We sell crystal growth equipment to university and industrial materials laboratories, and they now ask for small oxide crystals grown from the melt. We need a vertical Bridgman furnace, in which a crucible and a hot zone pass each other slowly.

1. Volume is 30 machines a year. It is a premium laboratory machine: reliability comes before cost, but the volume won't repay expensive tooling.
2. One run gives a crystal of at least 30 mm diameter and 35 mm length, in one to five days unattended.
3. Temperature: 1700 °C peak, 1600 °C continuous, held within ±2 °C.
4. Growth speed is 0.1 to 10 mm/h over at least 180 mm of travel, in steps below 0.5 µm. The melt must not be shaken.
5. The crucible is in vacuum (0.02 mbar) or argon. Argon pressure must be relieved before it reaches 0.25 bar above atmosphere.
6. One standing operator loads the crucible from the front, 700 to 1000 mm above the floor.
7. Supply is a 230 V single-phase socket, 16 A.
8. It connects to the laboratory's pump set (KF25), argon hose (6.35 mm) and chiller (8 mm hose, 2 l/min, 2 bar, 20 °C).
9. It rolls through a doorway 800 mm wide and 2100 mm high, and stands in a bay 1000 mm deep. Any operator screen may come off for the move and isn't counted. Ceilings are 3 m.
10. Mass is at most 250 kg.
11. The outer skin stays below 70 °C.
12. Heating stops if a guard opens, cooling fails or the furnace overheats, even if the program controller has failed.

The designer's answer:

**What the brief asks of the motion**

At 0.1 mm/h a run can last days, so the drive must creep without visible steps. A 5 mm screw turned directly by a 200-step motor moves 25 µm a step: one jerk every 15 minutes. A 100:1 planetary gearbox brings this to 5 / (200 × 100) = 0.25 µm. At 600 rpm the same motor still resets the furnace at 0.5 mm/s.

**Move the furnace and leave the melt alone**

Lowering the crucible would move less mass, but its rod needs a sliding vacuum seal or a long bellows, and any stick-slip reaches the melt. I keep the crucible still in a sealed ceramic tube and raise the heated chamber around it. All main seals are then static during growth.

The price is a heavy carriage, about 370 N. Its centre lies at most 275 mm in front of the guides, whose blocks stand 140 mm apart: at most 370 × 275 / 140 = 730 N on each pair. Two size 15 rails with four blocks carry that. The ball screw would run back under the weight, so the motor has a spring brake.

A trapped tool is the worst load. A friction coupling slips at 1 N m, or about 1130 N at the screw (2π × 0.9 / 0.005 m). With the chamber's weight, 1500 N can reach the tool. At the door's front edge that loads each pair of blocks with about 4500 N; size 15 is usually rated above 10 kN a block. The bottom caps are S355 steel for this; I estimate that they bear 2200 N, still to be tested. The same force could crush a hand, so the reset runs only while its key on the screen is held; over the full 200 mm that keeps the operator there for nearly 7 minutes.

**Load from below**

The tube's top is 1762 mm above the floor, so loading there misses the height limit. Instead a lift lowers the closure, pedestal and crucible together. The crucible's rim is 819 mm up at the lower sensor. The lift then raises the stack 472 mm to its seat.

The lift uses a Tr16 × 4 lead screw. Its efficiency of about 33% costs torque, but the screw locks itself and needs no brake: 1.2 N m × 2π × 0.33 / 0.004 m gives about 600 N at 10 mm/s. That can crush a hand too, so the lift also needs a held key.

A rigid closure would have to stop exactly at the flange. Mine floats on three cellular polyurethane cushions. By estimate they push with 400 N at the upper sensor and 640 N at the hard stop. The operator then fits four claw clamps, which wait in a tray on the right side.

**A hot zone for 1700 °C**

Silicon carbide elements run out at about 1600 °C, so I use four molybdenum disilicide U elements in series: 4 × 8 V = 32 V at 76 A, or 2.4 kW. They conduct far better cold, so a phase-angle thyristor with current limit feeds the 3 kVA transformer. Heating draws 13 A and the controls 1 A.

The cavity is 150 mm across and 180 mm high. The elements clear the tube by about 23 mm and the wall by 13 mm at the tightest place, where their legs thicken under the roof. An 80 mm floor with a 66 mm throat separates hot from cool and leaves 3 mm round the tube. With the chamber fully up, the cavity's floor is 16 mm above the crucible's rim, so the whole crystal has left the hot zone.

A one-piece chamber would have no seam to leak heat, but nobody could inspect tube or lining in place. I split it through the tube's axis and hinge the front half. Roof and floor overlap at the seam and the backup boards have tongues, all with 1 mm of play, so the door hangs on its hinges alone.

The lining is alumina fibre board in a stainless casing. Fans draw air between casing and shell. Each half loses an estimated 500 W, which warms 41 m³/h by about 36 °C.

**Sealing a tube that grows**

The tube is alumina, 60 mm outside, 50 mm bore and 830 mm long. Each end has two silicone O-rings in a water-cooled stainless gland. The lower end rests on PTFE; the upper end has 11 mm free. If the 425 mm inside the chamber were all at 1700 °C, it would grow by about 6 mm (425 × 8.5 × 10⁻⁶ × 1680).

The pedestal is porous bubble alumina, 44 mm across, under an alumina stem and a 46 mm holder. That leaves 2 mm each side at the holder, so the joints are ground to keep the stack upright.

**Frame and making**

A welded frame would need its stage seats milled after welding. Nineteen sawn lengths of 60 × 60 slotted aluminium profile avoid that, and the slots let both stages be aligned on assembly.

At 30 a year no metal part made in-house justifies a casting tool:
- Stage beds, saddles and forks are milled 6061, with each bed's rail seats and datum edge cut in one holding.
- Panels, shells and casings are laser-cut, and folded where they need depth, so their shapes keep to straight bends.
- Flanges are turned 304, each sealing face cut with its recess or bore, then TIG-welded.
- Fibre parts are milled dry.
- Tube and crucible parts are fired alumina, ground where they seal or locate.

Guides, screws, motors, elements, valves, gauges, switchgear, casters, screen and arm are bought.

**Stopping the heat without the controller**

A separate limiter, both door switches, a thermostat on each shell, another in the electrics cabinet and the water flow switch lie in series with the contactor's coil. One flow switch proves all three water jackets only if the hoses run in series with the switch last. Installation must follow that.

**Order of assembly**

1. Bolt the base, casters, posts and rails; fit the lower shield.
2. Build both screw stages on the bench, fit and align them.
3. Add upper shield, top beam and lower flange, its gland slack.
4. Line the chamber halves, hang the elements, bolt on the rear half and hang the door.
5. Fit and wire the electrics while the bays are open, then close the chamber's top.
6. Fit the top flange, lower the tube through it, tighten the lower gland, add the upper seals, the lid that presses them, and the valves.
7. Fit closure and pedestal; set the lift's flag.
8. Fit hood, screen and panels; test earthing, interlocks and leak rate; bake out the lining.

**Check against the brief**

1. Volume: met; no metal part made in-house needs a casting tool. Cost: not costed.
2. Crystal: the crucible is 35 mm inside and about 43 mm deep with its point. A crystal 35 mm long, point included, fits if the charge is dense; growth to be tested. At most 34 mm can be 30 mm wide; if the buyer doesn't count the point, the crucible must be deeper. Growing 35 mm in five days takes 0.3 mm/h, within the range.
3. 1700 °C, 1600 °C continuous and ±2 °C: to be tested.
4. Travel 200 mm between sensors and 0.25 µm steps: met. Speed: met, 0.11 to 11 steps a second. Even speed and freedom from shaking: to be tested.
5. 0.02 mbar: designed for 0.01 mbar, to be tested. The hot tube's creep under vacuum must first be cleared with its maker. The relief valve is set to 0.2 bar: met as a setting, its flow to be worked out for a wide-open needle valve at the buyer's argon pressure, then tested.
6. Loading height: met. The rim is at 819 mm with the lift fully down.
7. Supply: met, 14 A.
8. Connections: met in size; the pressure lost at 2 l/min through three jackets in series is still to be calculated. The pump and argon inlet hoses must follow the lift.
9. Doorway: met, 670 mm wide over stop button and claw tray with screen and arm off, and 2072 mm high. Depth: 904 mm over the mains inlet; whether plug and cable fit in the remaining 96 mm is to be tested; if not, it takes an angled plug. Ceiling: met; the tube's top reaches about 2.6 m as it is drawn out.
10. Mass: met on paper. I aimed at 200 kg; the pieces add up to nearer 225 kg with wiring. Weigh the first machine.
11. Skin below 70 °C: to be tested, above all on the caps near the tube. The tube itself is bare above and below the chamber and gets far hotter: missed there until it has a guard.
12. Heating stop: met in the circuit for guards, cooling water, chamber fans and overheating, and tested on every machine. The electrics cabinet's own fan is not monitored, and heating would go on without it, so the thermostat just below the cabinet's air outlet opens the same circuit. It is first set to 50 °C. It must stay closed through a normal run in a warm room, yet open before any part overheats with that fan stopped; both are to be tested.

Some weak spots stay open. The thermocouple heads sit at an estimated 75 to 85 °C, to be measured; if their cover passes 70 °C, it needs air slots. A 600 N push tilts the lower flange by an estimated 1.5 mrad, which with the joints takes 0.9 of the holder's 2 mm. The screen's data cable bends tighter than usual at one end of the elbow's swing; its loop must be longer. The claws depend on the operator, and a switch in the heating circuit must prove them.

design.py (build123d, millimetres) builds the pieces and their assembly, and ends with product, the parts list, where each made piece names the folder of its shop programs. Part 1 of 8:

FILE: design.py
"""Vertical Bridgman crystal growth furnace, 1700 C, with a 60 mm tube. The origin is on the floor under the tube's axis."""

import math
from collections import Counter, defaultdict, namedtuple
from contextlib import contextmanager
from statistics import median

from build123d import *


UP, DOWN, RIGHT, LEFT, BACK, FRONT = (0, 0, 1), (0, 0, -1), (1, 0, 0), (-1, 0, 0), (0, 1, 0), (0, -1, 0)
SIDES = (-1, 1)
CUT = Mode.SUBTRACT

# Fasteners, by thread. Those of the stages, casters and fans, and the closure's levelling screws, go in with threadlocker
PITCH = {3: 0.5, 4: 0.7, 5: 0.8, 6: 1, 8: 1.25, 10: 1.5, 12: 1.75, 16: 1.5, 20: 1.5, 32: 1.5}
CLEAR = {3: 3.4, 4: 4.5, 5: 5.5, 6: 6.6, 8: 9}
SINK = {3: 6.5, 4: 8, 5: 10, 6: 11, 8: 14}
CAP_HEAD = {3: (5.5, 2.5), 4: (7, 3), 5: (8.5, 4), 6: (10, 5), 8: (13, 6)}  # ISO 4762: head, key
BUTTON_HEAD = {3: (5.7, 2), 4: (7.6, 2.5), 5: (9.5, 3), 6: (10.5, 4)}  # ISO 7380: head, key
CLINCH = {3: (4.2, 6.3, 1.5), 4: (5.4, 7.9, 2)}  # shank, body, height
STANDOFF_D = {3: 4.2, 4: 7.1}
STANDOFF_H = 10
NUT_M4_H = 3.2
EARTH_WASHER, TOOTHED_WASHER = (17, 6.4, 3), (11, 6.4, 0.7)  # DIN 7349 and DIN 6798 for M6
STUD_D, STUD_LENGTH, STUD_WASHER = 5, 16, (10, 5.3, 0.6)  # flush-head clinch studs, for sheet from 1 mm, and DIN 6798 for M5
WASHER_M8 = (16, 8.4, 1.6)  # ISO 7089
TERMINAL_SCREW, DISC_WASHER_D, DISC_WASHER_T = 12, 11, 1.2  # DIN 6908 for M5, pressed flat
DOWEL_D, DOWEL_LENGTH = 4, 16  # ISO 2338 m6
DIAMOND_SHANK, DIAMOND_LENGTH = 4.02, 18  # p6, so that the pin cannot turn; it all but fills its two blind holes
DIAMOND_D, DIAMOND_LAND, DIAMOND_WAIST = 3.97, 1, 3.2  # a diamond pin's head lets the holes' distance stray 0.05 each way
LEAD_IN = 0.5
G18, G18_PITCH, G18_CORE, G18_LENGTH = 9.73, 0.907, 8.8, 7  # ISO 228 G1/8; all pipe threads are set in anaerobic sealant
G14, G14_PITCH, G14_LENGTH, G14_PORT, G14_RELIEF = 13.16, 1.337, 11, 13, (11.4, 3)  # ISO 228 G1/4

# Frame: 60 x 60 profile, two slots of 8 a side
BAR = 60
HALF = BAR / 2
SLOT = 15
SLOT_W, SLOT_LIP, SLOT_DEPTH = 8.2, 2.2, 9
SLOT_FOOT, NUT_LEAF = 7.6, 0.3  # slot nuts
CORE_D, CORE_THREAD, BOLT_SINK = 6.8, 25, SLOT_DEPTH + 1
FRAME_X = 300
INNER_X = FRAME_X - BAR
SIDE_X = FRAME_X - HALF
BASE_FRONT, BASE_BACK = -20, 650
BASE_Z = 130  # from here on, the members' centre lines
POST_Y = 170
CROSS_Y = 302
MID_POST_Y = 440
REAR_Y = BASE_BACK - HALF
WAIST_Z = 935
EAVE_Z = 1525
BEAM_Z = 1710
UPRIGHT_X = 36  # behind the lower shield
DECK = BASE_Z + HALF
WAIST_TOP = WAIST_Z + HALF
EAVE_TOP = EAVE_Z + HALF
FRAME_TOP = BEAM_Z + HALF
BAY_FRONT, BAY_BACK = POST_Y + HALF, MID_POST_Y - HALF
BAY_Y = (BAY_FRONT + BAY_BACK) / 2
FOUR_CORES = [(a * SLOT, b * SLOT) for a in SIDES for b in SIDES]
TWO_CORES, OUTER_CORES = [(-SLOT, -SLOT), (SLOT, SLOT)], [(SLOT, -SLOT), (SLOT, SLOT)]
UPRIGHT_H = WAIST_Z - HALF - DECK
UPRIGHT_BOLTS = [(a * (UPRIGHT_X + SLOT), b * SLOT) for a in SIDES for b in SIDES]
GUSSET_LEG, GUSSET_W, GUSSET_T, GUSSET_HOLES = 75, 50, 6, (42, 64)
CORNER_LEG, CORNER_W, CORNER_T, CORNER_HOLE = 35, 28, 4, 22
END_CAP_T = 3
CASTER_H, CASTER_PITCH, CASTER_TRAIL, WHEEL_D = 85, 58, 36, 50
PAD_SIZE, PAD_T = 90, 15
PAD_BOLTS = [(30, 0), (-30, 0), (0, 30), (0, -30)]
CASTERS = [(-1, BASE_FRONT + PAD_SIZE / 2, -85), (1, BASE_FRONT + PAD_SIZE / 2, -80), (-1, BASE_BACK - PAD_SIZE / 2, 120), (1, BASE_BACK - PAD_SIZE / 2, 90)]
CASTER_PLACES = [Pos(side * (FRAME_X - PAD_SIZE / 2), y, 0) * Rot(Z=swivel) for side, y, swivel in CASTERS]
FRONT_STRIP, STAGE_STRIP = 425, 340

# Panels
PANEL_T, SHEET = 1.2, 1.5
SHIELD_T = 1
SHIELD_EDGE_Y = 172
UPPER_SHIELD_Y, UPPER_SHIELD_Z = 229, 980
WINDOW_X, WINDOW_SILL, WINDOW_TOP = 140, 1140, 1569  # the sill lies behind the chamber
LOWER_SHIELD_SCREWS, UPPER_SHIELD_SCREWS = (250, 532, 815), (1030, 1280, 1530)
PANEL_W = BAY_BACK - BAY_FRONT - 2
PANEL_SCREW_Y, PANEL_SCREW_IN = 87, 11
LOWER_BAY, UPPER_BAY = (DECK, WAIST_Z - HALF), (WAIST_TOP, EAVE_Z - HALF)
SCREEN_LEAD = (-80, 45)  # grommet in the left panel
SCREEN_STOP = (-45, 455)  # the stop button beside the screen
GREASE_HOLE_D = 25  # in the left panel, before the growth nut's nipple at mid stroke
HOOD_H, HOOD_DEPTH, HOOD_SCREWS, HOOD_ENTRY = 175, 205, (30, 170), (55, 175)
ROOF_SCREWS = [(s * (SIDE_X - SLOT), y) for s in SIDES for y in (490, 620)]
CABINET_FRONT, CABINET_BACK = MID_POST_Y + HALF, 632
CABINET_H = EAVE_Z - HALF - DECK
CABINET_SCREWS = (100, 480, 860, 1240)
JAMB_X, RIM, DOOR_STOP_W = 260, 20, 14
DOOR_X, DOOR_Z, DOOR_H = 257, 480, 1012
DOOR_HINGES, LOCK_X, LOCK_GRIP = (150, 862), -225, RIM + PANEL_T
HINGE_X = (JAMB_X + DOOR_X) / 2
REAR_PANEL_H, REAR_PANEL_SCREWS = 316, [(s * 278, z) for s in SIDES for z in (40, 276)]
CABINET_FAN, ISOLATOR, MAINS_INLET = (-170, 180), (190, 240), (190, 60)
FLOW_SWITCH, FLOW_BRACKET_T, FLOW_LEAD = (400, 76), 3, (195, 400)  # under the right side rail, below all electrics, and its lead's way through the floor
MAINS_INLET_PITCH, MAINS_FLANGE_T, MAINS_INLET_DEPTH = 60, 5, 20
CABINET_FAN_PITCH, ISOLATOR_PITCH, FLOW_SWITCH_PITCH = 105, 48, 36
REAR_PANEL_EARTH, DOOR_EARTH, CONTROL_EARTH, SIDE_EARTH = (110, 270), (200, 90), (60, 170), (280, 360)
BAY_EARTH, FLOOR_EARTH, ROOF_EARTH = (40, 250), (190, MID_POST_Y + SLOT), (215, 545)
SWITCH_L, SWITCH_W, SWITCH_H, SWITCH_PITCH, SWITCH_THREAD = 36, 26, 13, 22, 11
GUARD_X, GUARD_Z, GUARD_GAP, GUARD_FOOT_Z = -190, DOOR_Z + 22, 3, 290  # the cabinet door's switch
GUARD_Y = CABINET_BACK - PANEL_T - 2 * SWITCH_H - GUARD_GAP
LACING_Z, LACING_T, LACING_W, LACING_TIES = 1245, 3, 20, (325, 385)  # behind the instruments
FLOOR_T = 4
FLOOR_SCREWS = [(s * 170, y) for s in SIDES for y in (CROSS_Y + SLOT, REAR_Y - SLOT)]
CONTROLS = {"Program controller": (0, 420, 92, 45), "Temperature limiter": (-25, 340, 45, 45)}  # DIN 43700 cut-outs in the right panel
STOP_BUTTON, START_BUTTON = (0, 240), (45, 340)
INSTRUMENT_DEPTH, BUTTON_DEPTH, ISOLATOR_SIZE, ISOLATOR_TERMINALS = 95, 45, 58, 43
INSTRUMENT_TERMINALS = {"Program controller": {"sensor": (30, 12), "supply": (30, -12), "output": (0, -12), "bus": (-30, -12)},
                        "Temperature limiter": {"sensor": (10, 12), "supply": (10, -12), "contact": (-10, -12)}}

# Electrics
PLATE_X, PLATE_Z, PLATE_H, PLATE_T = 268, 480, 1000, 2
PLATE_SCREWS = [(s * (SIDE_X - SLOT), z) for s in SIDES for z in (30, 500, 970)]
PLATE_FACE = CABINET_FRONT + PLATE_T
DIN_ROWS, DIN_LENGTH, DIN_SCREWS = (110, 628, 860), 380, (-150, 150)
ABOVE, BELOW = 1, -1
Strip = namedtuple("Strip", "side x ways pitch y", defaults=(2, 5, 30))  # a row of screw terminals on a unit
Unit = namedtuple("Unit", "row x size strips")  # size: width, height, depth
TWO_POLE = {"top": Strip(ABOVE, 0, pitch=18), "bottom": Strip(BELOW, 0, pitch=18)}
EARTH_WAYS = {ABOVE: {"thyristor": -50, "left bay": -40, "chamber": -30, "controller": -20, "panel": -10, "roof": 0, "supply": 10, "limiter": 20, "left side": 30, "right bay": 40, "right side": 50},
              BELOW: {"transformer": -50, "floor": -40, "rear": -30, "0 V": -20, "inlet": -10, "door": 10, "frame": 30, "plate": 50}}
RAIL_UNITS = {
    "Control distributor": Unit(0, -110, (140, 48, 60), {
        **{name: Strip(ABOVE, 20 * k - 60) for k, name in enumerate(("feed", "logic", "module", "controller", "limiter", "screen", "board"))}, "0 V": Strip(BELOW, 60, 1)}),
    "Mains distributor": Unit(0, 40, (40, 48, 60), {"feed": Strip(BELOW, 0, pitch=8), "heating": Strip(ABOVE, 10, pitch=8), "control": Strip(ABOVE, -10, pitch=8)}),
    "Earth bar": Unit(0, 120, (116, 48, 60), {name: Strip(side, x, 1) for side, ways in EARTH_WAYS.items() for name, x in ways.items()}),
    "Main breaker": Unit(1, 170, (36, 85, 78), TWO_POLE),
    "Control breaker": Unit(1, 130, (36, 85, 78), TWO_POLE),
    "Contactor": Unit(1, 80, (54, 80, 95), {"top": Strip(ABOVE, 10, pitch=14), "bottom": Strip(BELOW, 10, pitch=14), "coil": Strip(BELOW, -10)}),
    "Fuse holder": Unit(1, 10, (54, 96, 80), TWO_POLE),
    "Power supply": Unit(1, -120, (63, 125, 120), {"output": Strip(ABOVE, -10), "line": Strip(BELOW, 10, pitch=7), "earth": Strip(BELOW, -10, 1)}),
    "Logic controller": Unit(2, -80, (125, 100, 85), {
        "supply": Strip(ABOVE, 50), **{f"limit {k + 1}": Strip(ABOVE if k < 2 else BELOW, 20 * k - 30, 3, 4) for k in range(4)}, "encoder": Strip(ABOVE, -50, 7, 3.5),
        "growth": Strip(BELOW, -50, 4, 4), "loading": Strip(BELOW, -30, 4, 4), "board": Strip(BELOW, -10, 5, 3.5), "screen": Strip(ABOVE, 10, 5, 4), "bus": Strip(BELOW, 50)}),
    "Analogue module": Unit(2, 5, (45, 100, 85), {"supply": Strip(ABOVE, 5), "gauge": Strip(BELOW, -13, 5, 3.5), "crucible": Strip(BELOW, 5, 3, 3.5)}),
    "Cabinet thermostat": Unit(2, 110, (33, 60, 43), {"contact": Strip(BELOW, 0, y=24)})}  # near the air outlet; it drops the contactor if the cabinet's fan fails
THYRISTOR, THYRISTOR_PITCH, THYRISTOR_H = (140, 360), 175, 156
THYRISTOR_STRIPS = {"control": Strip(ABOVE, -30, y=75), "line": Strip(ABOVE, 10, 2, 10, 75), "earth": Strip(BELOW, -10, 1, y=75), "load": Strip(BELOW, 20, 2, 10, 75)}
DRIVERS, DRIVER_PITCH, DRIVER_H = [(-170, 360), (-110, 360)], 112, 100
DRIVER_STRIPS = {"steps": Strip(ABOVE, 0, 4), "supply": Strip(BELOW, 0, y=18), "motor": Strip(BELOW, 0, 5, y=42)}
BOARD, BOARD_SIZE, BOARD_THICKNESS, BOARD_CORNER_R = (0, 360), (170, 100), 1.6, 2
BOARD_SCREWS = [(x, s * 45) for x in (-80, 0, 80) for s in SIDES]
BOARD_PLUG_ROW = 33
BOARD_PLUGS = {  # reference: place as for a terminal strip
    "J1": Strip(BELOW, -30, 2, 5.08), "J2": Strip(BELOW, -70, 2, 5.08), "J3": Strip(BELOW, -50, 2, 5.08),  # supply, growth driver, loading driver
    "J4": Strip(BELOW, 30, 2, 3.81), "J5": Strip(ABOVE, 7, 4, 3.81), "J6": Strip(ABOVE, 30, 6, 3.81),  # stop button, start button, chamber
    "J7": Strip(ABOVE, 50, 2, 3.81), "J8": Strip(BELOW, 70, 2, 3.81), "J9": Strip(ABOVE, 70, 2, 3.81),  # limiter, cabinet door switch, contactor
    "J10": Strip(BELOW, 10, 2, 3.81), "J11": Strip(ABOVE, -30, 2, 3.81), "J12": Strip(ABOVE, -50, 2, 3.81),  # inlet valve, outlet valve, brake
    "J13": Strip(ABOVE, -70, 5, 3.81), "J14": Strip(BELOW, 50, 2, 3.81),  # logic controller, cabinet fan
    "J15": Strip(ABOVE, -10, 2, 3.81), "J16": Strip(BELOW, -10, 2, 3.81)}  # stop button beside the screen, flow switch
DUCT_W, DUCT_H, DUCT_WALL, DUCT_PITCH = 40, 60, 1.5, 20
DUCT_ROWS, DUCT_X, DUCT_FOOT = (210, 510, 745, 975), 222, 75
CROSS_DUCT, UPRIGHT_DUCT = 2 * DUCT_X - DUCT_W - 4, DUCT_ROWS[-1] + DUCT_W / 2 - DUCT_FOOT
UPRIGHT_DUCT_Z = DUCT_FOOT + UPRIGHT_DUCT / 2
CROSS_DUCT_SCREWS, UPRIGHT_DUCT_SCREWS = (-150, 97), (-400, 0, 400)
DUCT_TIES, DUCT_EYES = (-80, 160, 280, 340), range(25, 56, 6)  # the fingers that upright cables are tied to, and their eyes over the plate
ENTRY_D, ENTRY_CIRCLE, ENTRY_WAYS, ENTRY_BORE, TWIN_WAYS = 32, 18, 6, 5.5, 7
ENTRIES = {"hood": (-10, 3), "growth": (70, 2), "panel": (170, 2), "screen": (-110, 1), "loading": (70, 0)}  # through plate and duct: x, duct row
HEATER_LEAD_D, HEATER_LEAD_X, HEATER_LEAD_TIES = 9, 36, (700, 455, 270, 45)
PRIMARY_TIE, REAR_PANEL_TIE, CHAMBER_TIE = (-10, 45), (-DUCT_X, 45), (170, 830)
SIDE_EARTH_TIES = {"Left": (-198, 28), "Right": (198, 28)}
CLEAT_X, CLEAT_T, CLEAT_H, CLEAT_PITCH, CLEAT_SCREW_X, FIXED_CLEAT_Z = 126, 13, 20, 15, 27, 800
PLATE_EARTH, DOOR_EARTH_CLIP, FRAME_EARTH = (170, 25), (119, 15), (INNER_X, MID_POST_Y + SLOT, 430)
TRANSFORMER_Y, TRANSFORMER_PITCH = 465, (200, 150)
TRANSFORMER_POSTS, TRANSFORMER_POST_Z = (20, 52), 216
TIE_MOUNTS = [((UPRIGHT_X + HALF, CROSS_Y + SLOT, 300), RIGHT), ((UPRIGHT_X + HALF, CROSS_Y + SLOT, 560), RIGHT), ((SLOT - SIDE_X, 330, WAIST_TOP), UP),
              ((-INNER_X, MID_POST_Y - SLOT, 1300), RIGHT), *(((INNER_X, MID_POST_Y + s * SLOT, 340), LEFT) for s in SIDES)]

# Screw stages
BED_X, TROUGH_X = 65, 38
RAIL_V, WEB_V, BED_V, BLOCK_V = 3, 21, 36, -21
RAIL_X, RAIL_PITCH, RAIL_W, RAIL_H, RAIL_SINK = 50, 60, 15, 12.5, 5.3  # size 15 profile rail, low blocks
BLOCK_PITCH = 26
SCREW_D = 16
HEAD_T, CHEEK_H, CHEEK_X, CHEEK_FRONT, MOTOR_PLATE_T = 14, 72, 32, -30, 10
CHEEK_SCREWS = [(s * CHEEK_X, v) for s in SIDES for v in (-15, 13)]
BED_FOOT_SCREWS = [(s * 52, v) for s in SIDES for v in (11, 28)]
HEAD_DOWELS, FOOT_DOWELS = [(s * 58, 12) for s in SIDES], [(s * 25, 28) for s in SIDES]
DATUM_EDGE = 2  # the left rail is set against it
MOTOR_SEAT = HEAD_T + CHEEK_H + MOTOR_PLATE_T
MOTOR_SIZE, MOTOR_PITCH, MOTOR_PILOT, MOTOR_SHAFT, MOTOR_SHAFT_D = 57, 47.14, 38.1, 23, 10  # NEMA 23
GEARHEAD_H = 106
Support = namedtuple("Support", "journal stub collar rings pilot pitch flange square")  # a support unit and the screw's end in it
FK12 = Support(journal=12, stub=10, collar=19, rings=22, pilot=36, pitch=31.1, flange=54, square=44)
FK10 = Support(journal=10, stub=8, collar=16, rings=19, pilot=34, pitch=29.7, flange=52, square=42)  # within the core of Tr16 x 4, which is 11.5 by ISO 2904
SUPPORT_FLANGE = 10
JOURNAL = (-4, 25)
HUB_D, HUB_H, SPIDER_H, SPIDER_RING, SPIDER_LEG = 25, 11, 8, 14, 5
SCREW_TOP = MOTOR_SEAT - MOTOR_SHAFT - SPIDER_H
NUT_D, NUT_PITCH, NUT_FLANGE = 28, 26.9, 10
HOUSING_H, HOUSING_PITCH = 40, (48, 20)
HOUSING_X, GREASE_X, GREASE_V = 32, 22, 3
GREASE_PIPE_V, GREASE_PIPE = -15, 60  # between the growth saddle and its left rail
SLIP_HUB_D, SLIP_HUB_H = 36, 28  # of the growth drive's torque limiter
TAIL_H, TAIL_SCREW_X = 14, 22
Bearing = namedtuple("Bearing", "bore outside width ring journal shoulder clear")  # a tail bearing, the screw's m5 journal and shoulder, and the hole under it
BEARING_6000, BEARING_608 = Bearing(10, 26, 8, ring=15.1, journal=10.01, shoulder=12.4, clear=22), Bearing(8, 22, 7, ring=12.5, journal=8.008, shoulder=10.5, clear=20)
TAIL_SEAT_PLAY, TAIL_FLOAT = 0.02, 1  # it floats in a G7 seat
SADDLE_X, STOP_X = 70, 30
SENSOR_SCREWS, FLAG_V, FLAG_H = (11, 27), -28, 20
FLAG_PITCH, FLAG_SETTING = 8, 2  # a slot lets each flag be set this far up or down
OVERRUN = 3  # from each limit sensor's switching point to the hard stop
SEATED, OVERTRAVEL = 445, 2  # the lift seats the closure, and goes on into the cushions before its upper sensor switches
CLOSURE_FLOAT = OVERTRAVEL + OVERRUN
Stage = namedtuple("Stage", "name y foot head tail rail holes nut blocks flag range lead support bearing bolts")
GROWTH = Stage("Growth", y=275, foot=1007, head=1554, tail=1050, rail=(1084, 1544), holes=range(1104, 1544, RAIL_PITCH), nut=1268, blocks=(-70, 70), flag=-92,
               range=(-40 - OVERRUN, 160 + OVERRUN), lead=5, support=FK12, bearing=BEARING_6000,
               bolts=[(s * 21, EAVE_Z + t * SLOT) for s in SIDES for t in SIDES])
LOADING = Stage("Loading", y=235, foot=72, head=776, tail=72, rail=(86, 776), holes=range(96, 776, RAIL_PITCH), nut=232, blocks=(-24, 24), flag=10,
                range=(-30, SEATED + CLOSURE_FLOAT), lead=4, support=FK10, bearing=BEARING_608,
                bolts=[(s * (UPRIGHT_X - SLOT), z) for s in SIDES for z in range(395, 700, 100)] + [(s * (UPRIGHT_X + SLOT), z) for s in SIDES for z in (804, 832)])
LOADING_BED_TOP, MOTOR_STEP = 845, 2
LOADING_SADDLE_T, LOADING_SADDLE_Z = 20, (-46, 78)
SHELF_T, SHELF_WEB, SHELF_FRONT = 35, 12, -22
SHELF_TOP = LOADING.nut + LOADING_SADDLE_Z[1]
SHELF_BACK = LOADING.y + BLOCK_V - LOADING_SADDLE_T
SHELF_SCREWS = [(s * x, z) for s in SIDES for x, z in ((40, -9), (40, -26), (14, -9))]
RIB_T, RIB_W, RIB_TIP = 15, 14, 12
RIB_X, RIB_H = BED_X - RIB_T / 2, LOADING_SADDLE_Z[1] - LOADING_SADDLE_Z[0] - SHELF_T
RIB_SCREWS, RIB_TOE_SCREW = (30, SHELF_BACK - RIB_W / 2), 7 - RIB_H
SHELF_CLIPS, CLIP_BORE, CLIP_REACH, CLIP_T = (50, 115), 9.4, 11, 2  # on the shelf's right side
SENSOR_X, SENSOR_BACK = BED_X + 9, 34
LOADING_LOOP, LOADING_MOTOR_LEAD = (140, 560), (90, 885)  # through the lower shield
LOOP_BRACKET_T, LOOP_BRACKET_V, LOOP_BRACKET_Z = 3, 5, -63
LOOP_BRACKET_SCREWS = [(v, LOOP_BRACKET_Z) for v in (-42, -28)]
GROWTH_SADDLE_T, GROWTH_SADDLE_H = 15, 200
YOKE_T, YOKE_H, YOKE_SIDE_SCREWS, YOKE_END_SCREWS = 15, 160, (-36, 0, 36), (-62, 0, 62)
YOKE_V = BLOCK_V - GROWTH_SADDLE_T / 2
YOKE_DOWELS = {side: [(YOKE_V, side * z) for z in (-18, 47)] for side in SIDES}  # they take the chamber's overhang
MOUNT_X, MOUNT_T, MOUNT_PITCH = 110, 12, (196, 120)
COVER_V, COVER_X, COVER_T, COVER_SCREW_X = -39, 60, 2, 33
SIGHT_WINDOW, SIGHT_HOLE = (26, 1504, 1534), (14, 1490)
LEDGE_H, LEDGE_SCREWS = 14, [(s * 15, -33) for s in SIDES]

# Heated chamber; heights from its underside
CHAMBER_Z, CHAMBER_H = 1055, 425
SHELL_X, SHELL_R, SEAM = 170, 10, 1
DOOR, REAR = -1, 1  # the way each half lies from the seam
DEPTH = {DOOR: 218, REAR: 193}
HALF_NAME, HALF_BODY = {REAR: "Rear", DOOR: "Door"}, {REAR: "growth carriage", DOOR: "chamber door"}
CAP_T, BAND_H, BAND_PLAY = 2, 20, 0.3
RING_T, RING_W, RING_END, RING_BEVEL = 5, 18, 5, 2
CASING, CASING_T = 140, 1
HEAT_GAP = 3  # keeps the shell and its caps off the casing and the lining as these grow
LIP = 12
LINING_Z, LINING_H, BOARDS = CAP_T + STANDOFF_H, 340, 4
BOARD_T, LINING_CORNER = LINING_H / BOARDS, 2
HOT_D, CAVITY_D, THROAT_D, THROAT_COLLAR_D, HOT_END_T = 200, 150, 66, 82, 80
WALL_H = (LINING_H - 2 * HOT_END_T) / 2
TONGUE_X, TONGUE_W, TONGUE_H = 114, 12, 6
LAP_H = HOT_END_T / 2  # roof and floor of the hot zone overlap at the seam by half their thickness
LAP_PLAY = 1  # all round each lap and tongue, so that the door hangs on its hinges alone
CASING_FEET = [(s * 115, y) for s in SIDES for y in (45, 120)]
PORT_X, PORT_Z, PORT_D, PORT_SCREW_Z, PORT_OPENING = 13, 234, 8, 18, 64  # both thermocouples draw out through the round cover
PORT_COVER_D, PORT_COVER_CIRCLE = 90, 78
PORT_SEAT, PORT_BORE = 195, PORT_D + 2  # their heads sit on the cool outer shell; the bores leave the lining room to grow
BRIDGE_X, BRIDGE_FOOT, BRIDGE_H = 42, 20, 80
ELEMENT_R, ELEMENT_ANGLES, ELEMENT_SPAN, ELEMENT_HOT, ELEMENT_COLD = 56, (45, 135), 25, 160, 140
PLUG_SIZE, PLUG_HEAD = (48, 22), 8
SHANK_D, BRAID_T, BRAID_H, SPRING_CLAMP_T, SPRING_CLAMP_NECK, LUG_T = 9, 3, 20, 1.2, 6, 2
BRAID_Z = LINING_H - HOT_END_T + ELEMENT_COLD - SPRING_CLAMP_NECK - BRAID_H / 2  # from the lining's underside
LINK_BOW, STRAP_BOW = 98, (80, 84, 38)  # the braids' slack: y; and x out, y across, x back
TAB_X, TAB_W, TAB_T, TAB_LAP, INSULATOR_D, INSULATOR_H = 60, 24, 3, 25, 20, 25  # the posts between braids and leads
POST_FACE = CASING + CASING_T - INSULATOR_H
THERMOSTAT_Y, THERMOSTAT_Z, THERMOSTAT_H = 165, 215, 18  # on each shell's right wall
FITTINGS_Z = [CHAMBER_H / 2 + s * 147 for s in SIDES]  # latches and hinges
LATCH_PIVOT, LATCH_SCREWS, KEEPER_SCREWS = (-8, 26), [(16, s * 14) for s in SIDES], [(-19, s * 14) for s in SIDES]
HANDLE_Y, HANDLE_PITCH, HANDLE_D, HANDLE_RISE = -20, 90, 10, 19
BUSH_T, BUSH_HOLE, BUSH_SPIGOT, BUSH_BORE = 3, 6.5, 0.7, 4.2  # PEEK, on both sides of the shell
HINGE_RISE, HINGE_SCREWS = 6, [(16, s * 15) for s in SIDES]
FAN_Y, FAN_Z, FAN_PITCH, GRILLE_R = {DOOR: -150, REAR: 58}, 375, 50, 28  # each half loses about 500 W, which warm its 41 m3/h by 36 C
FAN_SIZE, FAN_T, FAN_TABS = 60, 25, (13, 28)
FAN_GUARD_R, FAN_GUARD_SLOT, FAN_GUARD_PITCH = 26, 4, 5  # ISO 13857: slots of 4 stand 2 or more from the blades
FAN_GUARD_SCREWS = [(s * FAN_PITCH / 2, FAN_PITCH / 2) for s in SIDES]
SWITCH_X, SWITCH_Y, SWITCH_Z = SHEET + RING_W - SHELL_X, 15, 29  # at the foot of the latch wall, where the cooling air comes in
SWITCH_FOOT_SCREWS = [(-8, s * 5.5) for s in SIDES]
CHAMBER_GLANDS = [(CLEAT_X, z) for z in (325, 290, 255)]
ELBOW_R, POWER_ELBOW_R, ELBOW_NOSE = 28, 40, 8
POWER_LOOP_Y, POWER_LOOP_Z = {DOOR: -85, REAR: 165}, 385  # heater leads and signals cross the hinge in loops of their own
SIGNAL_LOOP_Y, SIGNAL_LOOP_Z, CHAMBER_EARTH_Z = {DOOR: -45, REAR: 120}, 368, 310
DOUBLER_T, WELD_BEVEL = 8, 3  # inside the rear shell
DOUBLER_CLIPS, STEEL_CLIP_BORE = [(45, 170), (-70, 55)], 3  # they hold the door switch's leads

# Tube and flanges
TUBE_D, TUBE_BORE, TUBE_Z, TUBE_LENGTH, TUBE_CHAMFER = 60, 50, 932, 830, 1
TUBE_SEAT_D, GLAND_D, GLAND_STACK, PRESS_RING_H, COLLAR_SPIGOT = 61, 72, 15, 12, 7
TUBE_RING, SEAL_LEG = (59, 5), 6.8  # each O-ring lies slack until the screws close a 45 degree groove with these legs on it, and squeeze it 20%
SEAL_CENTRE = SEAL_LEG / (2 + math.sqrt(2))
ISO_D, ISO_T, ISO_RECESS, ISO_RECESS_DEPTH, RING_WEB = 130, 12, 102, 4.5, 3.9  # ISO-K100
CLAW_GROOVE = (ISO_D - 5, ISO_D - 15, ISO_T - 2, ISO_T)  # a groove: outside, inside, from, to
CLAW_W, CLAW_H, CLAW_HEAD, CLAW_BOLT, CLAW_BOLT_X, CLAWS, CLAW_PITCH = 20, 24, 6.4, 55, 7, 4, 22
TRAY_SIZE, TRAY_RIM, TRAY_Z, TRAY_SCREWS = (40, 100, 36), 20, 924, (-30, 30)  # on the right waist rail; it keeps the claws while the closure is down
KF_RIM, KF_RECESS, KF_TAPER, KF_BLANK, KF_STUB = 3, 2.5, 15, 5, 20
KF = {16: (30, 17.2, 20, 16), 25: (40, 26.2, 28, 24)}  # ISO 2861: outside, recess, tube, bore
LOWER_FACE = 875
NECK_D, NECK_BORE, NECK_H = 76, 52, 52
NECK_SPIGOT_D, NECK_LAND_D, NECK_SLEEVE_Z = 60, 64, ISO_T + 2  # the process wall is one piece; the jacket's welds lie between water and air
NECK_CHANNEL = (NECK_LAND_D, NECK_BORE + 5, NECK_SLEEVE_Z + 4, NECK_H - 4)
ENTRY_CONE = 2  # on neck and crucible holder; it leads the pedestal into the tube
LOWER_H, JACKET_D, JACKET_Z, SLEEVE_T = 90, 130, 65, 7
JACKET_BEVEL = 1.5  # the weld under the collar lies in a vee and is dressed flush
LOWER_CHANNEL = (JACKET_D - 2 * SLEEVE_T, 98, JACKET_Z + 4, LOWER_H - 4)  # for the water
NECK_PORTS, NECK_PORT_Z, JACKET_PORTS, JACKET_PORT_Z = (190, 10), 36, (190, 295), 78
COLLAR_T, COLLAR_CIRCLE, COLLAR_ACCESS_D = 12, 86, 9.5
FORK_T, FORK_X, FORK_GAP, FORK_ROOT_X, FORK_ROOT_Y, FORK_STEP_Y = 12, 65, 72, 95, 240, 12
FORK_Z = LOWER_FACE + LOWER_H + COLLAR_T
FORK_H = GROWTH.foot - FORK_Z  # behind its tips; 600 N tilt the flange by 1.5 mrad
FORK_SCREWS = [(s * x, y) for s in SIDES for x, y in ((54, 0), (27, 47))]
FORK_BOLTS = [(s * 82, CROSS_Y + t * SLOT) for s in SIDES for t in SIDES]
TOP_Z, TOP_H, TOP_D, TOP_GLAND_Z, TOP_JACKET_H = 1735, 38, 108, 5, 22
TOP_CHANNEL, LID_GROOVE = (TOP_D - 2 * SLEEVE_T, 80, 4, TOP_JACKET_H - 3), (85, 77.4, TOP_H - 2.3, TOP_H)  # for the water and an O-ring 78 x 3
TOP_PORTS, TOP_PORT_Z = (230, 305), 11
LID_T, LID_D, LID_CIRCLE, LID_BOSS_D, LID_BOSS_H = 7, 112, 96, 46, 4
SHIM_T, SHIM_SCREWS = 5, [(s * 147, POST_Y - SLOT) for s in SIDES]
TOP_FORK_X, TOP_FORK_BOLTS = 80, [(s * 55, POST_Y + t * SLOT) for s in SIDES for t in SIDES]
LUG_X, LUG_H = 68, 16
GAUGE_CLIP, LEAD_CLIP_BORE = (34, 125), 4.4
RISER_Z, RISER_TOP, REDUCER_H, REDUCER_STEP, OUTLET_Z = 1776, 1899, 33, 8, 1854
HANGER_X, HANGER_LENGTH, HEAT_PLUG_D, HEAT_PLUGS = 17.5, 170, 46, (1612, 1680)
CUP_TOP = LOWER_FACE - SEATED - RING_WEB
CUSHION_FREE, CUSHION_H, CUSHIONS = 19, 16, [(-52, -10), (52, -10), (0, 52)]  # cellular, about 80 N/mm in all: 240 N on the levelling screws, 400 at the sensor, 640 at the hard stop
CUSHION_D, REAR_CUSHION_D = 24, 16  # so that the three push on the tube's axis
CUP_Z = SHELF_TOP + CUSHION_H
CUP_D, CUP_BORE, CUP_FOOT_D, CUP_FOOT_T, CUP_SOCKET, CUP_BOSS_H = 70, 64, 136, 8, 3, 8
CUP_FLOOR = CUP_Z + CUP_FOOT_T
CUP_H = CUP_TOP - ISO_T + CUP_SOCKET - CUP_FLOOR
PIPE_Z, PIPE_START, PIPE_END, INLET_X = 357, 28, 180, 145
STUB_D, STUB_BORE, STUB_START, SOLENOID_AT, SOLENOID_LENGTH, NEEDLE_AT = 14, 5, 9, 40, 45, 22
NEEDLE_COLLAR, NEEDLE_LIFT, NEEDLE_BONNET = (11, 14), 5, 36  # inside the valve
NEEDLE_TURN = 360 * NEEDLE_LIFT / PITCH[6]
BOSS_TOP, BOSS_THREAD, BOSS_CORE, DIAL_Z = 26, 8, 11, 38
STAND_TOP, PEDESTAL_D, PEDESTAL_BLOCK, PEDESTAL_BLOCKS = 377, 44, 50, 6
STAND_H = STAND_TOP - CUP_FLOOR
STAND_WAIST = (PEDESTAL_D, 24, 6, STAND_H - 6)  # for the gas to pass
SPIGOT_D, SPIGOT_H, PROBE_D, PEDESTAL_BORE, PEDESTAL_CHAMFER = 25, 6, 6, 8, 0.8
SPIGOT_PLAY, HOLDER_SOCKET = 0.08, 3  # spigots, sockets and faces are ground: the stack's eight joints take 0.3 of the holder's 2 of room
STEM_D, STEM_H, HOLDER_D, HOLDER_H, HOLDER_BORE = 30, 117, 46, 18, 12
CRUCIBLE_D, CRUCIBLE_H, CONE = 40, 34, math.tan(math.radians(30))
PROBE_Z, PROBE_TOP = 226, 792

# Screen and arm
ARM = Vector(-352, POST_Y, 1080)
ARM_PLATE, ARM_SCREWS = (-125, -5), [(s * SLOT, z) for s in SIDES for z in (-106, -22)]
LINK_LENGTH, LINK_ANGLE, LINK_GAP = 230, 38, 46  # the parallelogram's pins
ARM_BEAM_W, ARM_BEAM_SIDE, ARM_END_R, LINK_END_R = 44, 47, 12, 14
ARM_WALL, ARM_PLAY, ARM_PIN_D, NOSE_R = 2.5, 0.1, 8, 9  # inside the beam
LINK_W = ARM_BEAM_W - 2 * ARM_WALL - 1
NOSE_W = LINK_W - 2 * (ARM_WALL + ARM_PLAY)
ARM_LANE, ARM_CLIPS, ARM_CLIP_BORE, ARM_MOUTH = 10, (-75, -155), 5, 50  # the screen's cables lie on the beam's floor, and leave it at both ends
ARM_CABLE_Z = ARM_WALL + ARM_CLIP_BORE / 2 + 0.5 - ARM_END_R
LINK_ROOT = ARM + (-43, 0, 19)
LINK_TIP = LINK_ROOT + Vector(-LINK_LENGTH, 0, 0).rotate(Axis.Y, LINK_ANGLE)
GAS_SPRING_SPAN = LINK_TIP + (0, 0, LINK_GAP) - LINK_ROOT  # on the parallelogram's diagonal, rod down
GAS_ROD_D, GAS_TUBE_D, GAS_BORE, GAS_EXTENDED, GAS_STROKE, GAS_FORCE = 6, 15, 13, 265, 100, 200
GAS_EYE_D, GAS_EYE_W, GAS_EYE_REACH, GAS_GUIDE, GAS_PISTON, GAS_TUBE_END = 14, 8, 22, 20, 8, 155
ELBOW_OFFSET, ELBOW_H = Vector(-48, 0, 84), 68
ELBOW = LINK_TIP + ELBOW_OFFSET
FOREARM_LENGTH, FOREARM_ANGLE, FOREARM_TOP = 170, -45, 45
WRIST = ELBOW + Vector(FOREARM_LENGTH, 0, FOREARM_TOP).rotate(Axis.Z, FOREARM_ANGLE)
TILT_OFFSET = Vector(0, -31, 14)
SCREEN_SIZE, DISPLAY_SIZE, SCREEN_T, SCREEN_TILT, SCREEN_BACK, VESA = (322, 262), (248, 188), 45, 10, -25, 75
SCREEN_SOCKET_Z = -100

# Cover strips in the frame's open slots
STRIP_LENGTH = {"Post face strip": FRAME_TOP - DECK - GUSSET_LEG, "Post side strip": FRAME_TOP - DECK, "Post lower strip": ARM.Z + ARM_PLATE[0] - DECK, "Post upper strip": FRAME_TOP - ARM.Z - ARM_PLATE[1],
                "Rear post strip": CABINET_H, "Toe strip": POST_Y - HALF - GUSSET_LEG - BASE_FRONT, "Side rail strip": BASE_BACK - BASE_FRONT, "Waist strip": BAY_BACK - BAY_FRONT,
                "Eave strip": BASE_BACK - BAY_FRONT, "Beam strip": 2 * INNER_X, "Front rail strip": FRONT_STRIP, "Stage rail strip": STAGE_STRIP}


# ---------------------------------------------------------------- Features

def square(width, height=None):
    """Four points on the corners of a centred rectangle."""
    return [(a * width / 2, b * (height or width) / 2) for a in SIDES for b in SIDES]


def polar(radius, degrees):
    return radius * math.cos(math.radians(degrees)), radius * math.sin(math.radians(degrees))


def circle(diameter, count, start=0):
    return [polar(diameter / 2, start + 360 * k / count) for k in range(count)]


def at_x(x, points):
    return [(x, y, z) for y, z in points]


def at_y(y, points):
    return [(x, y, z) for x, z in points]


def at_z(z, points):
    return [(x, y, z) for x, y in points]


def shifted(points, du, dv):
    return [(u + du, v + dv) for u, v in points]


def facing(point, way, x_way=None):
    """A place whose z axis points along way."""
    return Plane(point, x_dir=x_way, z_dir=way).location


def block(x0, x1, y0, y1, z0, z1, mode=Mode.ADD):
    with Locations(((x0 + x1) / 2, (y0 + y1) / 2, (z0 + z1) / 2)):
        Box(abs(x1 - x0), abs(y1 - y0), abs(z1 - z0), mode=mode)


def rods(diameter, points, way, length, mode=Mode.ADD):
    with Locations([facing(p, way) for p in points]):
        Cylinder(diameter / 2, length, align=(Align.CENTER, Align.CENTER, Align.MIN), mode=mode)


def disc(diameter, z0, z1, mode=Mode.ADD):
    rods(diameter, [(0, 0, z0)], UP, z1 - z0, mode)


def drill(diameter, points, way, depth):
    rods(diameter, points, way, depth, CUT)


def tap(thread, points, way, depth):
    """Blind tapped holes; the core hole runs three pitches deeper."""
    drill(thread - PITCH[thread], points, way, depth + 3 * PITCH[thread])
    drill(thread, points, way, depth)


def counterbore(thread, points, way, through, sunk):
    drill(CLEAR[thread], points, way, through)
    drill(SINK[thread], points, way, sunk)


def seat(diameter, mouth, floor):
    """A fitted bore on the z axis, with a lead-in at its mouth."""
    r, inward = diameter / 2, math.copysign(LEAD_IN, floor - mouth)
    turned([(0, mouth), (r + LEAD_IN, mouth), (r, mouth + inward), (r, floor), (0, floor)], mode=CUT)


def dowel_holes(points, way):
    drill(DOWEL_D, points, way, DOWEL_LENGTH / 2 + 2)


def outline(points):
    """A polygon of (u, v) or (u, v, corner radius)."""
    with BuildSketch() as shape:
        Polygon(*[p[:2] for p in points], align=None)
        for u, v, radius in (p for p in points if len(p) == 3):
            fillet(shape.vertices().sort_by_distance((u, v, 0))[0], radius)
    return shape.sketch


def prism(points, axis, start, end, mode=Mode.ADD):
    """An outline drawn out along "x" (points are y, z), "y" (x, z) or "z" (x, y)."""
    plane, way = {"x": (Plane.YZ, RIGHT), "y": (Plane.XZ, BACK), "z": (Plane.XY, UP)}[axis]
    extrude(Pos(Vector(way) * min(start, end)) * (plane * outline(points)), abs(end - start), dir=way, mode=mode)


def rounded(u0, u1, v0, v1, radius):
    return [(u0, v0, radius), (u1, v0, radius), (u1, v1, radius), (u0, v1, radius)]


def mirrored(half):
    """A whole outline from its half on the +u side."""
    return half + [(-p[0], *p[1:]) for p in reversed(half)]


def fourfold(quarter):
    return [(u * c - v * s, u * s + v * c) for c, s in ((1, 0), (0, 1), (-1, 0), (0, -1)) for u, v in quarter]


def folded(line, thickness):
    """The section of a sheet with square bends: line is one face, with the metal on its left. A third number is a bend's inside radius, else one thickness."""
    corners = [Vector(p[:2]) for p in line]
    lefts = [Vector(UP).cross(b - a).normalized() for a, b in zip(corners, corners[1:])]
    near, far = [line[0]], [tuple(corners[0] + lefts[0] * thickness)[:2]]
    for point, corner, before, after in zip(line[1:], corners[1:], lefts, lefts[1:]):
        inside = point[2] if len(point) == 3 else thickness
        turns_left = before.cross(after).Z > 0
        opposite = corner + (before + after) * thickness
        near.append((corner.X, corner.Y, inside + thickness * turns_left))
        far.append((opposite.X, opposite.Y, inside + thickness * (not turns_left)))
    return near + [line[-1], tuple(corners[-1] + lefts[-1] * thickness)[:2]] + far[::-1]


def turned(profile, origin=(0, 0, 0), way=UP, mode=Mode.ADD):
    """A profile of (radius, height) revolved about way."""
    frame = Plane(origin, z_dir=way)
    revolve(Plane(origin, x_dir=frame.x_dir, z_dir=-frame.y_dir) * outline(profile), Axis(origin, way), mode=mode)


def sleeve(outside, inside, z0, z1, mode=Mode.ADD):
    turned([(inside / 2, z0), (outside / 2, z0), (outside / 2, z1), (inside / 2, z1)], mode=mode)


def hexagon(flats, start, way, length, mode=Mode.ADD):
    with BuildSketch(Plane(start, z_dir=way)) as shape:
        RegularPolygon(flats / 2, 6, major_radius=False)
    extrude(shape.sketch, length, dir=way, mode=mode)


def slots(length, width, points, way, along, depth, mode=CUT):
    with BuildSketch(*[Plane(p, x_dir=along, z_dir=way) for p in points]) as shape:
        SlotOverall(length, width)
    extrude(shape.sketch, depth, dir=way, mode=mode)


# ---------------------------------------------------------------- Standard parts

def make_cap_screw(thread, length):
    head, key = CAP_HEAD[thread]
    tip, edge = 0.12 * thread, 0.1 * thread
    with BuildPart() as screw:
        turned([(0, -length), (thread / 2 - tip, -length), (thread / 2, tip - length), (thread / 2, 0), (head / 2, 0), (head / 2, thread - edge), (head / 2 - edge, thread), (0, thread)])
        hexagon(key, (0, 0, thread), DOWN, 0.55 * thread, CUT)
    return screw.part


def make_button_screw(thread, length):
    head, key = BUTTON_HEAD[thread]
    tip, height = 0.12 * thread, 0.55 * thread
    with BuildPart() as screw:
        turned([(0, -length), (thread / 2 - tip, -length), (thread / 2, tip - length), (thread / 2, 0), (head / 2, 0), (head / 2, 0.15 * height), (0.4 * head, 0.7 * height, height), (0.26 * head, height), (0, height)])
        hexagon(key, (0, 0, height), DOWN, 0.6 * height, CUT)
    return screw.part


def make_nut(thread, flats, height):
    with BuildPart() as nut:
        hexagon(flats, (0, 0, 0), UP, height)
        turned([(thread / 2, 0), (flats / 2, 0), (0.6 * flats, 0.08 * flats), (0.6 * flats, height - 0.08 * flats), (flats / 2, height), (thread / 2, height)], mode=Mode.INTERSECT)
    return nut.part


def make_nyloc_nut():
    with BuildPart() as nut:
        add(make_nut(8, 13, 6.8))
        turned([(4, 6.8), (6.1, 6.8), (6.1, 8.3), (5.2, 9.2), (4, 9.2)])
    return nut.part


def make_washer(outside, bore, thickness):
    with BuildPart() as washer:
        sleeve(outside, bore, 0, thickness)
    return washer.part


def make_terminal_screw():
    """A spanner reaches it from above. Its captive spring washer keeps the contact pressed as the terminal warms and cools."""
    with BuildPart() as screw:
        hexagon(8, (0, 0, 0), UP, 3.5)
        disc(5, -TERMINAL_SCREW, 0)
        disc(DISC_WASHER_D, -DISC_WASHER_T, 0)
    return screw.part


def make_clinch_nut(thread):
    shank, body, height = CLINCH[thread]
    with BuildPart() as nut:
        sleeve(body, thread, 0, height)
        sleeve(shank, thread, -0.9, 0)
    return nut.part


def make_standoff(thread):
    with BuildPart() as standoff:
        sleeve(STANDOFF_D[thread], thread, 0, STANDOFF_H)
    return standoff.part


def make_dowel():
    with BuildPart() as dowel:
        disc(DOWEL_D + 0.01, 0, DOWEL_LENGTH)
        chamfer(dowel.edges().filter_by(GeomType.CIRCLE), 0.4)
    return dowel.part


def make_diamond_pin():
    """A dowel whose free half bears on two lands only; it is relieved along x, toward its round fellow."""
    land, waist, middle = DIAMOND_LAND / 2, DIAMOND_WAIST / 2, DOWEL_LENGTH / 2
    edge = math.sqrt(DIAMOND_D ** 2 - DIAMOND_LAND ** 2) / 2
    foot, tip = middle - DIAMOND_LENGTH / 2, middle + DIAMOND_LENGTH / 2
    with BuildPart() as pin:
        disc(DIAMOND_SHANK, foot, middle)
        disc(DIAMOND_D, middle, tip)
        rims = pin.edges().filter_by(GeomType.CIRCLE).sort_by(Axis.Z)
        chamfer([rims[0], rims[-1]], 0.4)
        for s in SIDES:
            prism([(s * land, -edge), (s * waist, 0), (s * land, edge), (s * DOWEL_D, DOWEL_D), (s * DOWEL_D, -DOWEL_D)], "z", middle, tip, CUT)
    return pin.part


def make_set_screw(thread, length):
    with BuildPart() as screw:
        disc(thread, -length, 0)
        chamfer(screw.edges().filter_by(GeomType.CIRCLE), 0.1 * thread)
        hexagon(thread / 2, (0, 0, 0), DOWN, thread / 2, CUT)
    return screw.part


def make_grease_nipple():
    """DIN 71412 A, M6."""
    with BuildPart() as nipple:
        turned([(0, -5), (3, -5), (3, 3), (2, 5), (2, 6), (3.25, 7.5), (2, 10), (0, 10)])
        hexagon(7, (0, 0, 0), UP, 3)
        disc(2, -5, 10, CUT)
    return nipple.part


def make_grease_pipe():
    with BuildPart() as pipe:
        turned([(1.5, -6), (3, -6), (3, 0), (4.5, 0), (4.5, GREASE_PIPE), (3, GREASE_PIPE), (3, GREASE_PIPE - 7), (1.5, GREASE_PIPE - 7)])
    return pipe.part


def make_o_ring(bore, cord):
    with BuildPart() as ring:
        Torus((bore + cord) / 2, cord / 2)
    return ring.part


def make_cable_gland():
    with BuildPart() as gland:
        turned([(0, -8), (8, -8), (8, 0), (7.6, 0), (7.6, 5.5), (10.6, 5.5), (10.6, 19), (7.6, 25), (0, 25)])
        hexagon(19, (0, 0, 0), UP, 3.5)
        disc(10, -8, 25, CUT)
    return gland.part


def make_elbow_gland(thread, bore, seal, radius):
    """It leaves the wall along z and turns toward x; the seal in its nose closes on the bundle."""
    with BuildPart() as gland:
        with BuildSketch():
            Circle(bore / 2 + 2)
            Circle(bore / 2, mode=CUT)
        revolve(axis=Axis((radius, 0, 0), BACK), revolution_arc=90)
        sleeve(thread, bore, -10, 0)
        sleeve(thread + 5, bore + 2, 0, 3)
        turned([(bore / 2, 0), (bore / 2 + 3, 0), (bore / 2 + 3, ELBOW_NOSE, 2), (seal / 2, ELBOW_NOSE), (seal / 2, 2)], (radius, 0, radius), RIGHT)
    return gland.part


def make_grommet(hole, bore, wall):
    """Its groove takes a sheet that lies from z = -wall to 0."""
    r = hole / 2
    with BuildPart() as grommet:
        turned([(bore / 2, -wall - 1.5), (r + 2, -wall - 1.5, 1), (r + 2, -wall), (r, -wall), (r, 0), (r + 1, 0), (r, 2), (bore / 2, 2)])
    return grommet.part


def make_cable_entry(wall):
    """A membrane grommet that grips each cable in a hole of its own."""
    with BuildPart() as entry:
        add(make_grommet(ENTRY_D, 0, wall))
        drill(ENTRY_BORE, at_z(2, circle(ENTRY_CIRCLE, ENTRY_WAYS)), DOWN, wall + 4)
    return entry.part


def make_twin_grommet():
    with BuildPart() as grommet:
        add(make_grommet(16, 0, PANEL_T))
        drill(ENTRY_BORE, at_z(2, circle(TWIN_WAYS, 2)), DOWN, PANEL_T + 4)
    return grommet.part

def make_cable_clip(bore):
    """A P-clip; the cable runs along x."""
    with BuildPart() as clip:
        prism([(-5, -5, 4), (5, -5, 4), (5, CLIP_REACH), (-5, CLIP_REACH)], "z", 0, CLIP_T)
        rods(bore + 1.8, [(-5, CLIP_REACH, bore / 2 + 1)], RIGHT, 10)
        drill(bore, [(-5, CLIP_REACH, bore / 2 + 1)], RIGHT, 10)
        disc(CLEAR[4], 0, CLIP_T, CUT)
    return clip.part


def make_tie_mount():
    """Snaps into a slot of 8 that runs along x; the tie passes under its saddle."""
    with BuildPart() as mount:
        prism(mirrored([(6, 6, 1), (8, 0), (4, 0), (4, -SLOT_LIP), (4.5, -SLOT_LIP), (3.7, -5), (3.1, -5), (3.1, 0.5)]), "x", -6, 6)
        block(-2.6, 2.6, -8, 8, 2, 4, CUT)
    return mount.part


def slot_foot(length):
    """The part of a slot nut that lies in a slot of 8, below the profile's face at z = 0."""
    prism(mirrored([(3.9, -0.7), (3.9, -SLOT_LIP), (7.8, -SLOT_LIP), (7.8, -4.8), (4.8, -SLOT_FOOT)]), "x", -length / 2, length / 2)


def make_slot_nut():
    """Its spring leaf bears on the slot's floor and presses it under the lips, so that it keeps its place in an upright slot without the screw.

    Ridges on its shoulders cut through the anodising and bond each joint; they are left out
    """
    with BuildPart() as nut:
        slot_foot(16)
        prism([(3.5, -SLOT_FOOT), (9.5, -SLOT_DEPTH), (11.5, -SLOT_DEPTH), (11.5, NUT_LEAF - SLOT_DEPTH), (9.5, NUT_LEAF - SLOT_DEPTH), (3.5, NUT_LEAF - SLOT_FOOT)], "y", -3, 3)
        disc(6, -SLOT_DEPTH, 0, CUT)
    return nut.part


def make_fan(size, pitch):
    with BuildPart() as fan:
        prism(rounded(-size / 2, size / 2, -size / 2, size / 2, 4), "z", 0, FAN_T)
        disc(size - 3, 0, FAN_T, CUT)
        disc(0.42 * size, 0, 23)
        with Locations((0, 0, 1.5)), PolarLocations(size / 3, 4, 45):
            Box(size / 3, 3, 3)
        with Locations((0, 0, 13)), PolarLocations(0.31 * size, 7):
            Box(0.28 * size, 1.2, 19, rotation=(40, 0, 0))
        drill(4, at_z(0, square(pitch)), UP, FAN_T)
    return fan.part


def hinge_leaf(side, knuckles):
    block(side * 5.5, side * 25, HINGE_RISE - 3, HINGE_RISE, -25, 25)
    for z0, z1 in knuckles:
        disc(10, z0, z1)
        block(side * 1, side * 6, HINGE_RISE - 3, HINGE_RISE, z0, z1)
    drill(CLEAR[4], [(side * x, 0, z) for x, z in HINGE_SCREWS], BACK, HINGE_RISE)


def make_hinge_pin_leaf():
    with BuildPart() as leaf:
        hinge_leaf(1, [(-25, -9), (9, 25)])
        disc(5, -9, 9)
    return leaf.part


def make_hinge_eye_leaf():
    with BuildPart() as leaf:
        hinge_leaf(-1, [(-8.95, 8.95)])
        disc(5.1, -9, 9, CUT)
    return leaf.part


# ---------------------------------------------------------------- Frame

def profile(way, length):
    """A length of the 60 x 60 slotted profile, from the origin along way."""
    lip, floor = HALF - SLOT_LIP, HALF - SLOT_DEPTH
    slot = mirrored([(SLOT_W / 2, HALF + 1), (SLOT_W / 2, lip), (8.25, lip), (8.25, HALF - 5), (4, floor)])
    with BuildSketch(Plane((0, 0, 0), z_dir=way)) as section:
        RectangleRounded(BAR, BAR, 2)
        for side in SIDES:
            with PolarLocations(0, 4):
                Polygon(*reversed(shifted(slot, side * SLOT, 0)), align=None, mode=CUT)
        with Locations(FOUR_CORES):
            Circle(CORE_D / 2, mode=CUT)
        Polygon(*fourfold([(11, -9), (19.5, -9), (24, -4.5), (lip, -4.5), (lip, 4.5), (24, 4.5), (19.5, 9), (11, 9)]), align=None, mode=CUT)
    extrude(section.sketch, length, dir=way)


def core_bolt_holes(points, way):
    """Holes for the M8 bolts that pull a post's end against this member."""
    counterbore(8, at_z(-way[2] * HALF, points), way, BAR, BOLT_SINK)


def side_rail_bolts():
    return shifted(FOUR_CORES, 0, POST_Y - BASE_FRONT) + shifted(TWO_CORES, 0, MID_POST_Y - BASE_FRONT)


def eave_rail_bolts():
    return shifted(TWO_CORES, 0, MID_POST_Y - BAY_FRONT)


def make_side_rail():
    with BuildPart() as rail:
        profile(BACK, BASE_BACK - BASE_FRONT)
        core_bolt_holes(side_rail_bolts(), UP)
    return rail.part


def make_cross_rail():
    with BuildPart() as rail:
        profile(RIGHT, 2 * INNER_X)
    return rail.part


def make_stage_rail():
    """The cross rail below and above the two uprights."""
    with BuildPart() as rail:
        profile(RIGHT, 2 * INNER_X)
        core_bolt_holes(shifted(UPRIGHT_BOLTS, INNER_X, 0), UP)
    return rail.part


def make_front_post():
    with BuildPart() as post:
        profile(UP, FRAME_TOP - DECK)
        drill(8, at_z(0, FOUR_CORES), UP, CORE_THREAD)
    return post.part


def make_rear_post():
    with BuildPart() as post:
        profile(UP, CABINET_H)
        drill(8, at_z(0, TWO_CORES), UP, CORE_THREAD)
        drill(8, at_z(CABINET_H, TWO_CORES), DOWN, CORE_THREAD)
    return post.part


def make_upright():
    with BuildPart() as post:
        profile(UP, UPRIGHT_H)
        drill(8, at_z(0, OUTER_CORES), UP, CORE_THREAD)
        drill(8, at_z(UPRIGHT_H, OUTER_CORES), DOWN, CORE_THREAD)
    return post.part


def make_waist_rail():
    with BuildPart() as rail:
        profile(BACK, BAY_BACK - BAY_FRONT)
    return rail.part


def make_eave_rail():
    with BuildPart() as rail:
        profile(BACK, BASE_BACK - BAY_FRONT)
        core_bolt_holes(eave_rail_bolts(), DOWN)
    return rail.part


def make_gusset():
    leg, t = GUSSET_LEG, GUSSET_T
    with BuildPart() as gusset:
        prism([(0, 0, 1), (leg, 0), (leg, t, 2), (30, t, 3), (t, 30, 3), (t, leg, 2), (0, leg)], "y", -GUSSET_W / 2, GUSSET_W / 2)
        prism([(4, 4, 1), (26, 4, 1), (4, 26, 1)], "y", -GUSSET_W / 2, GUSSET_W / 2, CUT)
        drill(CLEAR[6], [(x, s * SLOT, 0) for x in GUSSET_HOLES for s in SIDES], UP, t)
        drill(CLEAR[6], [(0, s * SLOT, z) for z in GUSSET_HOLES for s in SIDES], RIGHT, t)
    return gusset.part


def make_corner_bracket():
    leg, t = CORNER_LEG, CORNER_T
    with BuildPart() as bracket:
        prism([(0, 0), (leg, 0), (leg, t), (t, leg), (0, leg)], "y", -CORNER_W / 2, CORNER_W / 2)
        block(t, leg, 3 - CORNER_W / 2, CORNER_W / 2 - 3, t, leg, CUT)
        drill(CLEAR[6], [(CORNER_HOLE, 0, 0)], UP, t)
        drill(CLEAR[6], [(0, 0, CORNER_HOLE)], RIGHT, t)
    return bracket.part


def make_end_cap():
    with BuildPart() as cap:
        prism(rounded(-HALF, HALF, -HALF, HALF, 2), "z", 0, END_CAP_T)
        chamfer(cap.edges().group_by(Axis.Z)[-1], 1)
        rods(CORE_D + 0.08, at_z(0, FOUR_CORES), DOWN, 8)
    return cap.part
